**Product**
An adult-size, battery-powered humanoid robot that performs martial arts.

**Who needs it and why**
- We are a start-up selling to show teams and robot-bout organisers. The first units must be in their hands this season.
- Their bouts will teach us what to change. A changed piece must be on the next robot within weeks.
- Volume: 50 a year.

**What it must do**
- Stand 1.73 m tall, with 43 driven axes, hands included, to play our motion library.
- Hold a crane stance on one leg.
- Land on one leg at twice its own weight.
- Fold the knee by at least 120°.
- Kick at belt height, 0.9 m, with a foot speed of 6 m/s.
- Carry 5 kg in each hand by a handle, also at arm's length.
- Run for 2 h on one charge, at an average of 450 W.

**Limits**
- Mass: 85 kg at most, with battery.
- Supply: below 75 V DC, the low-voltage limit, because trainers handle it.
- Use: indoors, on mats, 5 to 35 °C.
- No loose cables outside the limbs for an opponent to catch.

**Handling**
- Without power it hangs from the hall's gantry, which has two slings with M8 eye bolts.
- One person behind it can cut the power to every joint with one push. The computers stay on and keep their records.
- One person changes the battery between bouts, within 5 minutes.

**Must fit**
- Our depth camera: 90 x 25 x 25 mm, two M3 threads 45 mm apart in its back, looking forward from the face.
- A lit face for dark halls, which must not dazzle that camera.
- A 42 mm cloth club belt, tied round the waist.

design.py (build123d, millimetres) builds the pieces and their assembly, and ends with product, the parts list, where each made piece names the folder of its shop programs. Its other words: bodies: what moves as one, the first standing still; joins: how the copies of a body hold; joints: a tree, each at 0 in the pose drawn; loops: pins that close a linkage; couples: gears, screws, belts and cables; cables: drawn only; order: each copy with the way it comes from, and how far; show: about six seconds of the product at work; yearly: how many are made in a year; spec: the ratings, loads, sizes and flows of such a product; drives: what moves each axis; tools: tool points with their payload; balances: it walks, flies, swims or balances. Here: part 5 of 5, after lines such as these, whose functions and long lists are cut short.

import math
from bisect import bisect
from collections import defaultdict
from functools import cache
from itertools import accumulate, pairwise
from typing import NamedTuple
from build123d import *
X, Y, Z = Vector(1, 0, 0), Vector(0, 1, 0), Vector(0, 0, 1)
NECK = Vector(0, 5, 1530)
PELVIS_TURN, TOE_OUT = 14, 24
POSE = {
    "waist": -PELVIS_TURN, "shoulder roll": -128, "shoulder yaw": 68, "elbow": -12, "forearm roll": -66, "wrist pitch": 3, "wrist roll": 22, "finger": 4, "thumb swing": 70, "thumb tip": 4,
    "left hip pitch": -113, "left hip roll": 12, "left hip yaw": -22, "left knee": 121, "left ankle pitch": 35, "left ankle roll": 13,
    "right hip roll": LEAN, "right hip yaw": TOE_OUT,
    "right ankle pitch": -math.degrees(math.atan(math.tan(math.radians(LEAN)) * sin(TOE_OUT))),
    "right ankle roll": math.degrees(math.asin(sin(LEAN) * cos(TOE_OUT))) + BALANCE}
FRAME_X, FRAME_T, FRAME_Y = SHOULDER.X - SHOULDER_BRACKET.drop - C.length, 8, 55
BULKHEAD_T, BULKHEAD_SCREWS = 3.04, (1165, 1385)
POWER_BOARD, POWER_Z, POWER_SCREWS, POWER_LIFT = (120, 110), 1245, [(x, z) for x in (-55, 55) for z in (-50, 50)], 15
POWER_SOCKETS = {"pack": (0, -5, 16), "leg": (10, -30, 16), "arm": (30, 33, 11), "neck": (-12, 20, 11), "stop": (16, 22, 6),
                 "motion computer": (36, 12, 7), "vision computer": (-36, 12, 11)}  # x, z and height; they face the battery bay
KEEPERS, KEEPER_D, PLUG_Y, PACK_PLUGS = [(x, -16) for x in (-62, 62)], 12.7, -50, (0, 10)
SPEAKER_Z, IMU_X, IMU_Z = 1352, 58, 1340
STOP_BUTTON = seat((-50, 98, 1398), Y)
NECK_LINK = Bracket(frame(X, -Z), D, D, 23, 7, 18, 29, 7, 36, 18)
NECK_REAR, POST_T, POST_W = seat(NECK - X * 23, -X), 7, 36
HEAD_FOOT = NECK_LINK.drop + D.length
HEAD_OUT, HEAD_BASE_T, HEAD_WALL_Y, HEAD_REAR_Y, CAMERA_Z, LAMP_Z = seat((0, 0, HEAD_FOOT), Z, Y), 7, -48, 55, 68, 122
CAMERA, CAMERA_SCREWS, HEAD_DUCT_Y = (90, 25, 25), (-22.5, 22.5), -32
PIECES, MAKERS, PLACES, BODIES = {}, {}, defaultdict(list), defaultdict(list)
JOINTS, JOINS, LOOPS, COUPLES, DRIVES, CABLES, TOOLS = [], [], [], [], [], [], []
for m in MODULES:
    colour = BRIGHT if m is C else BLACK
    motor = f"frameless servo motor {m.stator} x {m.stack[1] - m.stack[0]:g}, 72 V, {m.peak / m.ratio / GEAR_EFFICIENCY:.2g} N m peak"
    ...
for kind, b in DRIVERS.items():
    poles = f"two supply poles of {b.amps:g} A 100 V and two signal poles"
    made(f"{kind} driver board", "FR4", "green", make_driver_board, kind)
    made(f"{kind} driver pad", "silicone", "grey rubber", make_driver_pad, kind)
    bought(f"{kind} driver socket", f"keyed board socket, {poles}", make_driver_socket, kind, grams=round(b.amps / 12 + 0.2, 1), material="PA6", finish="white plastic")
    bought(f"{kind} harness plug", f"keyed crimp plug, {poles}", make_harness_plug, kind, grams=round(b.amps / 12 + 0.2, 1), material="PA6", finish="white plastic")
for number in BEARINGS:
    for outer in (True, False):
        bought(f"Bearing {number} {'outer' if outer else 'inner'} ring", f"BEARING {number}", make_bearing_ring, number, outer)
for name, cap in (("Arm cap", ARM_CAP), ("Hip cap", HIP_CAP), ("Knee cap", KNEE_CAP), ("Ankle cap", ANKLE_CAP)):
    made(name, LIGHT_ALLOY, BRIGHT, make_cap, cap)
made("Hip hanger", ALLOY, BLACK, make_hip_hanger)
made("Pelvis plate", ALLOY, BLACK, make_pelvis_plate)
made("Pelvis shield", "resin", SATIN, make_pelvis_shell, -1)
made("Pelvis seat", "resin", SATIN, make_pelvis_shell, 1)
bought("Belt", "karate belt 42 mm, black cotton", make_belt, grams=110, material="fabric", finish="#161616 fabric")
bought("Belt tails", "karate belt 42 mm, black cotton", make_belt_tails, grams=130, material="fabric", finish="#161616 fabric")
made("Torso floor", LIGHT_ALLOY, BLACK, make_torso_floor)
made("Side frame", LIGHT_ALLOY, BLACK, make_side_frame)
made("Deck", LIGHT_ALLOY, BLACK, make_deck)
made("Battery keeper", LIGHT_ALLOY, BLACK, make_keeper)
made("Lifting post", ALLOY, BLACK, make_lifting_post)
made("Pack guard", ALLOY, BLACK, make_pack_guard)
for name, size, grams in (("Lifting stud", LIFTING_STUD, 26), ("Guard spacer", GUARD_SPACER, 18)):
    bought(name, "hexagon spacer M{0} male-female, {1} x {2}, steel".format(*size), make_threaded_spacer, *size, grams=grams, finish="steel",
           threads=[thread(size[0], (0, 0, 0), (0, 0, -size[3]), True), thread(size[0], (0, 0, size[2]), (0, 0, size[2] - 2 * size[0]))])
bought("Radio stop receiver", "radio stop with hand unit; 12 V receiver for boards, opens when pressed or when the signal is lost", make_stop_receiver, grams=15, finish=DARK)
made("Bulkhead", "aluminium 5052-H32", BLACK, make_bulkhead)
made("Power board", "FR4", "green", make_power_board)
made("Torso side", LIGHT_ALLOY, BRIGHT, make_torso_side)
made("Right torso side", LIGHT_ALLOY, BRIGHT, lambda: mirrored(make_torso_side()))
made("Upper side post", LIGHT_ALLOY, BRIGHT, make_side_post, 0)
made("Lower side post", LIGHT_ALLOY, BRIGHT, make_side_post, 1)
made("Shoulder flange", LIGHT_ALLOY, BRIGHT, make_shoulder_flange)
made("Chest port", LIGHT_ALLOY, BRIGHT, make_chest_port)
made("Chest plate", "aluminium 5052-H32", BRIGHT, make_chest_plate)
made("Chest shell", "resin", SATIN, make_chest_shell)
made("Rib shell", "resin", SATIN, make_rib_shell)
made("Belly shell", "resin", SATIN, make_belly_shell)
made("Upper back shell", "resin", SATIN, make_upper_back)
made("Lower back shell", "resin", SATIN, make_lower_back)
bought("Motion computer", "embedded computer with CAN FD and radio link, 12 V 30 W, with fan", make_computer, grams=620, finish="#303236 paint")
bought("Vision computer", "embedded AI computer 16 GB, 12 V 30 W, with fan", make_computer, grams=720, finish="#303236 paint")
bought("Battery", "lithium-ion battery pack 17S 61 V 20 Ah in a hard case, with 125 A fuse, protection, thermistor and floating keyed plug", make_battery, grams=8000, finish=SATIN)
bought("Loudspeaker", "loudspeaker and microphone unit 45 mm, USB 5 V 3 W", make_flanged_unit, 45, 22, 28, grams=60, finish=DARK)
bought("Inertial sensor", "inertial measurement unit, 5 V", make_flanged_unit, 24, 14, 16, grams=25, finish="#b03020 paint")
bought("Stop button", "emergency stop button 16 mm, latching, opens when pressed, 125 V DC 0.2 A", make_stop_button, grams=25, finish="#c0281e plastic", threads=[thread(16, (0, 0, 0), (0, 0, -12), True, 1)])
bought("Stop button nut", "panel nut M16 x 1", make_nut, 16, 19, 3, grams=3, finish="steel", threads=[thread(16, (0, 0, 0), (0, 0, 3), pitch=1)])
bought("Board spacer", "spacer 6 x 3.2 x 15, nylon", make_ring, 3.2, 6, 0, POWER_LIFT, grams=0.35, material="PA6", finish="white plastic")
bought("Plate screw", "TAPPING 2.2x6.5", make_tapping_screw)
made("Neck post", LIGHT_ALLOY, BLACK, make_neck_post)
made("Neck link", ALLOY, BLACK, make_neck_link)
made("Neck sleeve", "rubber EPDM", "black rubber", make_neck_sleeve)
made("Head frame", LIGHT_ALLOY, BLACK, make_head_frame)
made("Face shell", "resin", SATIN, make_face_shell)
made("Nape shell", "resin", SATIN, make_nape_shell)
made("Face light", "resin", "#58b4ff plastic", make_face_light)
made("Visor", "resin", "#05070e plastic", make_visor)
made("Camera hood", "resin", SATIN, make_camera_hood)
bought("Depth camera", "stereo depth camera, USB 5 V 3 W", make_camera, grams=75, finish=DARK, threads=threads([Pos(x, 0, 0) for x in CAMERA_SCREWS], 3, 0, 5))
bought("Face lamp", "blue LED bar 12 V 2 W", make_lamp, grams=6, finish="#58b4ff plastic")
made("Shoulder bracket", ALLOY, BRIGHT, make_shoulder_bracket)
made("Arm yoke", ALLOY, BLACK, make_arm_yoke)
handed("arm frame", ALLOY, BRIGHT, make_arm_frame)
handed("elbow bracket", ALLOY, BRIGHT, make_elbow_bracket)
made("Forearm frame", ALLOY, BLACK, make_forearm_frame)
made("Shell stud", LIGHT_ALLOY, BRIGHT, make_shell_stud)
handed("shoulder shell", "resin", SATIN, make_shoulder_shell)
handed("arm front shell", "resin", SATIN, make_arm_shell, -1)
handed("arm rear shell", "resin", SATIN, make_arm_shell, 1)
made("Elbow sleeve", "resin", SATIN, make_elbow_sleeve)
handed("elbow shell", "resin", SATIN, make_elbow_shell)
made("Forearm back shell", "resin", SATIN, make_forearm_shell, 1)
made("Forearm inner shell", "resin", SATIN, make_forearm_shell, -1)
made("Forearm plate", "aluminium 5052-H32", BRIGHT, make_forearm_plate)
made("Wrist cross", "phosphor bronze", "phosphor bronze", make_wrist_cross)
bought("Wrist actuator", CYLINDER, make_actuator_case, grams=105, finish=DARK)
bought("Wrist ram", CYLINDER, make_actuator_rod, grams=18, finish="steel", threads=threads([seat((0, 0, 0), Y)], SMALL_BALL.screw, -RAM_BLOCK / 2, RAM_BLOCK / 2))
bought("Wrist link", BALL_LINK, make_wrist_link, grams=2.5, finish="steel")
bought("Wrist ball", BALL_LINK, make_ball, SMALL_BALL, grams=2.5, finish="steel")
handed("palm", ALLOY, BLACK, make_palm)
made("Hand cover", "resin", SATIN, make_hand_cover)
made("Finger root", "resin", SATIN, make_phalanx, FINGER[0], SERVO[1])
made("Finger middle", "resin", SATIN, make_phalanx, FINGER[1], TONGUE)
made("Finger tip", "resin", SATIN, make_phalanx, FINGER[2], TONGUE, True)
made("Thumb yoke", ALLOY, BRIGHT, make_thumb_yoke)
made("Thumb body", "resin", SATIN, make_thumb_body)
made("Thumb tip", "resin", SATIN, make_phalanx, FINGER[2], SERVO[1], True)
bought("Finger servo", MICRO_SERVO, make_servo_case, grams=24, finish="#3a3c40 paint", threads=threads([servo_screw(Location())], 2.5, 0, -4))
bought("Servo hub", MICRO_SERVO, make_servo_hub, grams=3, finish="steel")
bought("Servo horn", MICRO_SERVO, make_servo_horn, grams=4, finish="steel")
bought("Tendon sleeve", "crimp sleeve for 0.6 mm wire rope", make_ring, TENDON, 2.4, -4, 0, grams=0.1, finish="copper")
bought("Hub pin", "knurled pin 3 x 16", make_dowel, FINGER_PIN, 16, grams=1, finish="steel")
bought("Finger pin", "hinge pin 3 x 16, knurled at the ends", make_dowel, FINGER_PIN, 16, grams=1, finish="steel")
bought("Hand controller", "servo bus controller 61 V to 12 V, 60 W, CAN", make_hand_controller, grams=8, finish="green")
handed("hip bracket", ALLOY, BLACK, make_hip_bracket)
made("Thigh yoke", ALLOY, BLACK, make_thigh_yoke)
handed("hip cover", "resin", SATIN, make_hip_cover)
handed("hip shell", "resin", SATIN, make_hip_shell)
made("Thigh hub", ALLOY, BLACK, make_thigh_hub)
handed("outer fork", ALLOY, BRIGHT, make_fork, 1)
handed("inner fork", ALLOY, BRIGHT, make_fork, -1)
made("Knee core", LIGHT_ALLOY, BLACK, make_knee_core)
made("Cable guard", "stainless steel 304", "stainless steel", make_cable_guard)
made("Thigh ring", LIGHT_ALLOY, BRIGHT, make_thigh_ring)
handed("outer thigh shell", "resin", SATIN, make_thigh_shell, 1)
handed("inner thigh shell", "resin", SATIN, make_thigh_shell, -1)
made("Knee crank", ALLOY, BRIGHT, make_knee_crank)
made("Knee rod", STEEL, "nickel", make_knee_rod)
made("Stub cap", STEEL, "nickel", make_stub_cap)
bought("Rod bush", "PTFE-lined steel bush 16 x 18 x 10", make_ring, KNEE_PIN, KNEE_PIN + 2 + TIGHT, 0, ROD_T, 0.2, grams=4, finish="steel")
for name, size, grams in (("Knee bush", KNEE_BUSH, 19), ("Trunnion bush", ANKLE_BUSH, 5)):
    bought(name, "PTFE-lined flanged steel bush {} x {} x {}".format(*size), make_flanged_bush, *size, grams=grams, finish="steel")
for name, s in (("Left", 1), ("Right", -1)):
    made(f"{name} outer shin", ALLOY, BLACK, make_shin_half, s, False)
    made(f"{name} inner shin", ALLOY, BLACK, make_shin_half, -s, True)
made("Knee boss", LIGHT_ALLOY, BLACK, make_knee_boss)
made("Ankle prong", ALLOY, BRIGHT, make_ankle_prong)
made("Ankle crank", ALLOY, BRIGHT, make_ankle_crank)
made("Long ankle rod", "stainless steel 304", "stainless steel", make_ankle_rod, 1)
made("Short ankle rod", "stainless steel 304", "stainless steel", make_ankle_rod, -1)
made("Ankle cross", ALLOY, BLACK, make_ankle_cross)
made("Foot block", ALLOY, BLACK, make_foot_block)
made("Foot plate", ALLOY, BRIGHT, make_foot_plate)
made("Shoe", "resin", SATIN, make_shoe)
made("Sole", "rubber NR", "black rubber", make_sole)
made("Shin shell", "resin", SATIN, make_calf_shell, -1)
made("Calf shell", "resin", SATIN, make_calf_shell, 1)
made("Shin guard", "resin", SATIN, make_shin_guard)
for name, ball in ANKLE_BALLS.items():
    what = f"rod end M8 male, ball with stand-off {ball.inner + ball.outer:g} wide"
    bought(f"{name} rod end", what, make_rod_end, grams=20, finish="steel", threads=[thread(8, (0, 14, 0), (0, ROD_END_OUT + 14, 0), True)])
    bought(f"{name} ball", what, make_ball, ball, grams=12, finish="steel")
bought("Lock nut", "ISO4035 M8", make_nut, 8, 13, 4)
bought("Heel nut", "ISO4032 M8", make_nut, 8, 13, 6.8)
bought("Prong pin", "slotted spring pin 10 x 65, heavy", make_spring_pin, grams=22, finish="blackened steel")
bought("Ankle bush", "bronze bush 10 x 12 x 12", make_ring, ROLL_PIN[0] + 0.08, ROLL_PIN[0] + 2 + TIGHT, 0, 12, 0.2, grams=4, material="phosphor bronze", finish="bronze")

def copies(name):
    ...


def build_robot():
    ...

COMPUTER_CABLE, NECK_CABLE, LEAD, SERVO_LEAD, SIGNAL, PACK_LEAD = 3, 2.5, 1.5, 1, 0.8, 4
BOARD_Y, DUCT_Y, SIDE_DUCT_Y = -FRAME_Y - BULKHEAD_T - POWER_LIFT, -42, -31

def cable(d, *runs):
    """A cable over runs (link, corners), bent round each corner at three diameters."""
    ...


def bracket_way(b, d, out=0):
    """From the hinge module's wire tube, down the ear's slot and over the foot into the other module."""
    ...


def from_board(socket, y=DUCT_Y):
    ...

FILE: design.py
def wire_head(torso, neck, head):
    d, x, y, over = NECK_CABLE, NECK_REAR.position.X - POST_T - 1.5, NECK.Y, HEAD_FOOT + 18
    cable(d, (torso, [*from_board("neck"), (POWER_SOCKETS["neck"][0], DUCT_Y, 1395), (0, y, 1405), (0, y, 1496), (x, y, 1496), (x, y, NECK.Z), NECK_REAR.position + X * 5]),
          (neck, bracket_way(NECK_LINK, d, 2)), (head, [(0, 0, HEAD_FOOT - 5), (0, 0, over), (0, HEAD_DUCT_Y, over), (0, HEAD_DUCT_Y, CAMERA_Z), (0, HEAD_WALL_Y, CAMERA_Z)]))
    for x in (-2.2, 2.2):
        cable(SERVO_LEAD, (head, [(x, HEAD_WALL_Y, CAMERA_Z), (x, HEAD_DUCT_Y, CAMERA_Z), (x, HEAD_DUCT_Y, LAMP_Z), (x, HEAD_WALL_Y, LAMP_Z)]))


def wire_torso(torso):
    rear = -FRAME_Y - BULKHEAD_T
    for contact in (Vector(x, 0, z) for x in (-3.6, 3.6) for z in PACK_PLUGS):
        cable(PACK_LEAD, (torso, [Vector(p) + contact for p in from_board("pack", PLUG_Y)]))
    for s, computer, x, z in ((1, "motion computer", IMU_X, IMU_Z), (-1, "vision computer", 0, SPEAKER_Z)):
        cable(COMPUTER_CABLE, (torso, [*from_board(computer, SIDE_DUCT_Y), (s * FRAME_X, SIDE_DUCT_Y, POWER_Z + POWER_SOCKETS[computer][1])]))
        cable(NECK_CABLE, (torso, [(x, rear, z), (x, SIDE_DUCT_Y, z), (x, SIDE_DUCT_Y, 1295), (s * FRAME_X, SIDE_DUCT_Y, 1295)]))
    button = (STOP_BUTTON * Pos(0, 0, -30)).position
    cable(NECK_CABLE, (torso, [button, (button.X, -49, button.Z), (button.X, -49, 1340), *from_board("stop", -49)[::-1]]))


ORDER = build_robot()


def move(seconds, angles):
    """A name without a side stands for both."""
    goal = {}
    for joint in (d["joint"] for d in DRIVES):
        kind = joint.removeprefix("left ").removeprefix("right ")
        kind = "finger" if kind.endswith("finger") else kind
        if joint in angles or kind in angles:
            goal[joint] = round(angles.get(joint, angles.get(kind)) - POSE.get(joint, POSE.get(kind, 0)), 2)
    return {"move": goal, "seconds": seconds}


def punch(side, other, turn):
    return move(0.7, {"waist": turn - PELVIS_TURN, "neck yaw": -turn, "neck pitch": 0, f"{side} shoulder pitch": -88, f"{side} elbow": -8, f"{side} forearm roll": -80,
                      f"{other} shoulder pitch": -45, f"{other} elbow": -112, f"{other} forearm roll": 0})


SHOW = [
    {"light": True, "seconds": 0.4},
    move(1.3, {"shoulder pitch": -45, "shoulder roll": -22, "shoulder yaw": 0, "elbow": -112, "forearm roll": 0, "wrist pitch": 8, "wrist roll": 0,
               "finger": 80, "thumb swing": 30, "thumb": -15, "thumb tip": 60, "neck pitch": -12}),
    punch("left", "right", -25), punch("right", "left", 20),
    move(1, {"waist": -40, "neck yaw": 45, "neck pitch": -10, "right shoulder pitch": -45, "right elbow": -112, "right forearm roll": 0, "left shoulder roll": -60,
             "left hip pitch": -112, "left hip roll": -25, "left hip yaw": -5, "left knee": 4, "left ankle pitch": -25, "left ankle roll": 0,
             "right hip pitch": 15, "right hip roll": -8, "right hip yaw": 10, "right knee": 100, "right ankle pitch": 30, "right ankle roll": 0}),
    {"move": {d["joint"]: 0 for d in DRIVES}, "seconds": 1.7}]

if __name__ == "__main__":
    assembly = Compound(children=[
        *copies("Housing A"),  # Housing A
        *copies("Module cover A"),  # Module cover A
        *copies("Grommet 14"),  # Grommet 14
        *copies("Rotor shaft A"),  # Rotor shaft A
        *copies("Stator A"),  # Stator A
        *copies("Rotor A"),  # Rotor A
        *copies("Ring gear A"),  # Ring gear A
        *copies("Planet carrier A"),  # Planet carrier A
        *copies("Sun gear A"),  # Sun gear A
        *copies("Input bearing A"),  # Input bearing A
        *copies("Output bearing A"),  # Output bearing A
        *copies("Output seal A"),  # Output seal A
        *copies("Rotor encoder ring A"),  # Rotor encoder ring A
        *copies("Output encoder ring A"),  # Output encoder ring A
        *copies("Housing B"),  # Housing B
        *copies("Module cover B"),  # Module cover B
        *copies("Rotor shaft B"),  # Rotor shaft B
        *copies("Stator B"),  # Stator B
        *copies("Rotor B"),  # Rotor B
        *copies("Ring gear B"),  # Ring gear B
        *copies("Planet carrier B"),  # Planet carrier B
        *copies("Sun gear B"),  # Sun gear B
        *copies("Input bearing B"),  # Input bearing B
        *copies("Output bearing B"),  # Output bearing B
        *copies("Output seal B"),  # Output seal B
        *copies("Rotor encoder ring B"),  # Rotor encoder ring B
        *copies("Output encoder ring B"),  # Output encoder ring B
        *copies("Housing C"),  # Housing C
        *copies("Module cover C"),  # Module cover C
        *copies("Grommet 12"),  # Grommet 12
        *copies("Rotor shaft C"),  # Rotor shaft C
        *copies("Stator C"),  # Stator C
        *copies("Rotor C"),  # Rotor C
        *copies("Ring gear C"),  # Ring gear C
        *copies("Planet carrier C"),  # Planet carrier C
        *copies("Sun gear C"),  # Sun gear C
        *copies("Input bearing C"),  # Input bearing C

        *copies("Output bearing C"),  # Output bearing C
        *copies("Output seal C"),  # Output seal C
        *copies("Rotor encoder ring C"),  # Rotor encoder ring C
        *copies("Output encoder ring C"),  # Output encoder ring C
        *copies("Housing D"),  # Housing D
        *copies("Module cover D"),  # Module cover D
        *copies("Grommet 9"),  # Grommet 9
        *copies("Rotor shaft D"),  # Rotor shaft D
        *copies("Stator D"),  # Stator D
        *copies("Rotor D"),  # Rotor D
        *copies("Ring gear D"),  # Ring gear D
        *copies("Planet carrier D"),  # Planet carrier D
        *copies("Sun gear D"),  # Sun gear D
        *copies("Input bearing D"),  # Input bearing D
        *copies("Output bearing D"),  # Output bearing D
        *copies("Output seal D"),  # Output seal D
        *copies("Rotor encoder ring D"),  # Rotor encoder ring D
        *copies("Output encoder ring D"),  # Output encoder ring D
        *copies("Leg driver board"),  # Leg driver board
        *copies("Leg driver pad"),  # Leg driver pad
        *copies("Leg driver socket"),  # Leg driver socket
        *copies("Leg harness plug"),  # Leg harness plug
        *copies("Arm driver board"),  # Arm driver board
        *copies("Arm driver pad"),  # Arm driver pad
        *copies("Arm driver socket"),  # Arm driver socket
        *copies("Arm harness plug"),  # Arm harness plug
        *copies("Neck driver board"),  # Neck driver board
        *copies("Neck driver pad"),  # Neck driver pad
        *copies("Neck driver socket"),  # Neck driver socket
        *copies("Neck harness plug"),  # Neck harness plug
        *copies("Bearing 6801 outer ring"),  # Bearing 6801 outer ring
        *copies("Bearing 6801 inner ring"),  # Bearing 6801 inner ring
        *copies("Bearing 6802 outer ring"),  # Bearing 6802 outer ring
        *copies("Bearing 6802 inner ring"),  # Bearing 6802 inner ring
        *copies("Bearing 6803 outer ring"),  # Bearing 6803 outer ring
        *copies("Bearing 6803 inner ring"),  # Bearing 6803 inner ring
        *copies("Arm cap"),  # Arm cap
        *copies("Hip cap"),  # Hip cap
        *copies("Knee cap"),  # Knee cap
        *copies("Ankle cap"),  # Ankle cap
        *copies("Hip hanger"),  # Hip hanger
        *copies("Pelvis plate"),  # Pelvis plate
        *copies("Pelvis shield"),  # Pelvis shield
        *copies("Pelvis seat"),  # Pelvis seat
        *copies("Belt"),  # Belt
        *copies("Belt tails"),  # Belt tails
        *copies("Torso floor"),  # Torso floor
        *copies("Side frame"),  # Side frame
        *copies("Deck"),  # Deck
        *copies("Battery keeper"),  # Battery keeper
        *copies("Lifting post"),  # Lifting post
        *copies("Lifting stud"),  # Lifting stud
        *copies("Pack guard"),  # Pack guard
        *copies("Guard spacer"),  # Guard spacer
        *copies("Radio stop receiver"),  # Radio stop receiver
        *copies("Bulkhead"),  # Bulkhead
        *copies("Power board"),  # Power board
        *copies("Torso side"),  # Torso side
        *copies("Right torso side"),  # Right torso side
        *copies("Upper side post"),  # Upper side post
        *copies("Lower side post"),  # Lower side post
        *copies("Shoulder flange"),  # Shoulder flange
        *copies("Chest port"),  # Chest port
        *copies("Chest plate"),  # Chest plate
        *copies("Chest shell"),  # Chest shell
        *copies("Rib shell"),  # Rib shell
        *copies("Belly shell"),  # Belly shell
        *copies("Upper back shell"),  # Upper back shell
        *copies("Lower back shell"),  # Lower back shell
        *copies("Motion computer"),  # Motion computer
        *copies("Vision computer"),  # Vision computer
        *copies("Battery"),  # Battery
        *copies("Loudspeaker"),  # Loudspeaker
        *copies("Inertial sensor"),  # Inertial sensor
        *copies("Stop button"),  # Stop button
        *copies("Stop button nut"),  # Stop button nut
        *copies("Board spacer"),  # Board spacer
        *copies("Plate screw"),  # Plate screw
        *copies("Neck post"),  # Neck post
        *copies("Neck link"),  # Neck link
        *copies("Neck sleeve"),  # Neck sleeve
        *copies("Head frame"),  # Head frame
        *copies("Face shell"),  # Face shell
        *copies("Nape shell"),  # Nape shell
        *copies("Face light"),  # Face light
        *copies("Visor"),  # Visor
        *copies("Camera hood"),  # Camera hood
        *copies("Depth camera"),  # Depth camera
        *copies("Face lamp"),  # Face lamp
        *copies("Shoulder bracket"),  # Shoulder bracket
        *copies("Arm yoke"),  # Arm yoke
        *copies("Left arm frame"),  # Left arm frame
        *copies("Right arm frame"),  # Right arm frame
        *copies("Left elbow bracket"),  # Left elbow bracket
        *copies("Right elbow bracket"),  # Right elbow bracket
        *copies("Forearm frame"),  # Forearm frame
        *copies("Shell stud"),  # Shell stud
        *copies("Left shoulder shell"),  # Left shoulder shell
        *copies("Right shoulder shell"),  # Right shoulder shell
        *copies("Left arm front shell"),  # Left arm front shell
        *copies("Right arm front shell"),  # Right arm front shell
        *copies("Left arm rear shell"),  # Left arm rear shell
        *copies("Right arm rear shell"),  # Right arm rear shell
        *copies("Elbow sleeve"),  # Elbow sleeve
        *copies("Left elbow shell"),  # Left elbow shell
        *copies("Right elbow shell"),  # Right elbow shell
        *copies("Forearm back shell"),  # Forearm back shell
        *copies("Forearm inner shell"),  # Forearm inner shell
        *copies("Forearm plate"),  # Forearm plate
        *copies("Wrist cross"),  # Wrist cross
        *copies("Wrist actuator"),  # Wrist actuator
        *copies("Wrist ram"),  # Wrist ram
        *copies("Wrist link"),  # Wrist link
        *copies("Wrist ball"),  # Wrist ball
        *copies("Left palm"),  # Left palm
        *copies("Right palm"),  # Right palm
        *copies("Hand cover"),  # Hand cover
        *copies("Finger root"),  # Finger root
        *copies("Finger middle"),  # Finger middle
        *copies("Finger tip"),  # Finger tip
        *copies("Thumb yoke"),  # Thumb yoke
        *copies("Thumb body"),  # Thumb body
        *copies("Thumb tip"),  # Thumb tip
        *copies("Finger servo"),  # Finger servo
        *copies("Servo hub"),  # Servo hub
        *copies("Servo horn"),  # Servo horn
        *copies("Tendon sleeve"),  # Tendon sleeve
        *copies("Hub pin"),  # Hub pin
        *copies("Finger pin"),  # Finger pin
        *copies("Hand controller"),  # Hand controller
        *copies("Left hip bracket"),  # Left hip bracket
        *copies("Right hip bracket"),  # Right hip bracket
        *copies("Thigh yoke"),  # Thigh yoke
        *copies("Left hip cover"),  # Left hip cover
        *copies("Right hip cover"),  # Right hip cover
        *copies("Left hip shell"),  # Left hip shell
        *copies("Right hip shell"),  # Right hip shell
        *copies("Thigh hub"),  # Thigh hub
        *copies("Left outer fork"),  # Left outer fork
        *copies("Right outer fork"),  # Right outer fork
        *copies("Left inner fork"),  # Left inner fork
        *copies("Right inner fork"),  # Right inner fork
        *copies("Knee core"),  # Knee core
        *copies("Cable guard"),  # Cable guard
        *copies("Thigh ring"),  # Thigh ring
        *copies("Left outer thigh shell"),  # Left outer thigh shell
        *copies("Right outer thigh shell"),  # Right outer thigh shell
        *copies("Left inner thigh shell"),  # Left inner thigh shell
        *copies("Right inner thigh shell"),  # Right inner thigh shell
        *copies("Knee crank"),  # Knee crank
        *copies("Knee rod"),  # Knee rod
        *copies("Stub cap"),  # Stub cap
        *copies("Rod bush"),  # Rod bush
        *copies("Knee bush"),  # Knee bush
        *copies("Trunnion bush"),  # Trunnion bush
        *copies("Left outer shin"),  # Left outer shin
        *copies("Left inner shin"),  # Left inner shin
        *copies("Right outer shin"),  # Right outer shin
        *copies("Right inner shin"),  # Right inner shin
        *copies("Knee boss"),  # Knee boss
        *copies("Ankle prong"),  # Ankle prong
        *copies("Ankle crank"),  # Ankle crank
        *copies("Long ankle rod"),  # Long ankle rod
        *copies("Short ankle rod"),  # Short ankle rod
        *copies("Ankle cross"),  # Ankle cross
        *copies("Foot block"),  # Foot block
        *copies("Foot plate"),  # Foot plate
        *copies("Shoe"),  # Shoe
        *copies("Sole"),  # Sole
        *copies("Shin shell"),  # Shin shell
        *copies("Calf shell"),  # Calf shell
        *copies("Shin guard"),  # Shin guard
        *copies("Crank rod end"),  # Crank rod end
        *copies("Crank ball"),  # Crank ball
        *copies("Heel rod end"),  # Heel rod end
        *copies("Heel ball"),  # Heel ball
        *copies("Lock nut"),  # Lock nut
        *copies("Heel nut"),  # Heel nut
        *copies("Prong pin"),  # Prong pin
        *copies("Ankle bush"),  # Ankle bush
        *copies("Dowel 5x8"),  # Dowel 5x8
        *copies("Cap screw M2.5x6"),  # Cap screw M2.5x6
        *copies("Cap screw M4x40"),  # Cap screw M4x40
        *copies("Cap screw M6x16"),  # Cap screw M6x16
        *copies("Countersunk screw M4x12"),  # Countersunk screw M4x12
        *copies("Cap screw M4x50"),  # Cap screw M4x50
        *copies("Dowel 3x8"),  # Dowel 3x8
        *copies("Cap screw M3x40"),  # Cap screw M3x40
        *copies("Button screw M4x12"),  # Button screw M4x12
        *copies("Countersunk screw M4x10"),  # Countersunk screw M4x10
        *copies("Button screw M8x20"),  # Button screw M8x20
        *copies("Button screw M3x8"),  # Button screw M3x8
        *copies("Dowel 10x60"),  # Dowel 10x60
        *copies("Dowel 6x20"),  # Dowel 6x20
        *copies("Countersunk screw M6x20"),  # Countersunk screw M6x20
        *copies("Cap screw M6x45"),  # Cap screw M6x45
        *copies("Cap screw M6x80"),  # Cap screw M6x80
        *copies("Cap screw M8x65"),  # Cap screw M8x65
        *copies("Button screw M3x6"),  # Button screw M3x6
        *copies("Dowel 6x30"),  # Dowel 6x30
        *copies("Dowel 6x16"),  # Dowel 6x16
        *copies("Cap screw M6x12"),  # Cap screw M6x12
        *copies("Countersunk screw M6x16"),  # Countersunk screw M6x16
        *copies("Cap screw M5x40"),  # Cap screw M5x40
        *copies("Cap screw M6x14"),  # Cap screw M6x14
        *copies("Button screw M6x16"),  # Button screw M6x16
        *copies("Cap screw M3x16"),  # Cap screw M3x16
        *copies("Button screw M3x5"),  # Button screw M3x5
        *copies("Button screw M4x8"),  # Button screw M4x8
        *copies("Cap screw M6x20"),  # Cap screw M6x20
        *copies("Button screw M4x10"),  # Button screw M4x10
        *copies("Button screw M6x25"),  # Button screw M6x25
        *copies("Dowel 2.5x8"),  # Dowel 2.5x8
        *copies("Cap screw M2x6"),  # Cap screw M2x6
        *copies("Cap screw M3x35"),  # Cap screw M3x35
        *copies("Cap screw M4x55"),  # Cap screw M4x55
        *copies("Cap screw M4x30"),  # Cap screw M4x30
        *copies("Cap screw M3x12"),  # Cap screw M3x12
        *copies("Button screw M2.5x5"),  # Button screw M2.5x5
        *copies("Dowel 5x24"),  # Dowel 5x24
        *copies("Dowel 5x12"),  # Dowel 5x12
        *copies("Button screw M4x16"),  # Button screw M4x16
        *copies("Button screw M4x14"),  # Button screw M4x14
        *copies("Cap screw M4x14"),  # Cap screw M4x14
        *copies("Cap screw M3x10"),  # Cap screw M3x10
        *copies("Button screw M4x25"),  # Button screw M4x25
        *copies("Button screw M4x20"),  # Button screw M4x20
        *copies("Countersunk screw M4x14"),  # Countersunk screw M4x14
        *copies("Button screw M6x70"),  # Button screw M6x70
        *copies("Button screw M6x55"),  # Button screw M6x55
        *copies("Cap screw M4x16"),  # Cap screw M4x16
        *copies("Button screw M5x16"),  # Button screw M5x16
        *copies("Button screw M2.5x25"),  # Button screw M2.5x25
        *copies("Cap screw M5x20"),  # Cap screw M5x20
        *copies("Cap screw M3x20"),  # Cap screw M3x20
        *copies("Cap screw M3x6"),  # Cap screw M3x6
        *copies("Cap screw M5x14"),  # Cap screw M5x14
    ])

product = {
    "name": "Martial arts humanoid robot",
    "yearly": 50,
    "pieces": PIECES, "bodies": BODIES, "joins": JOINS, "joints": JOINTS, "loops": LOOPS, "couples": COUPLES, "drives": DRIVES, "tools": TOOLS,
    "cables": CABLES, "order": ORDER, "balances": True, "show": SHOW,
    "spec": {"grams": 75000, "volts": 61, "watts": 450, "run_hours": 2},
}
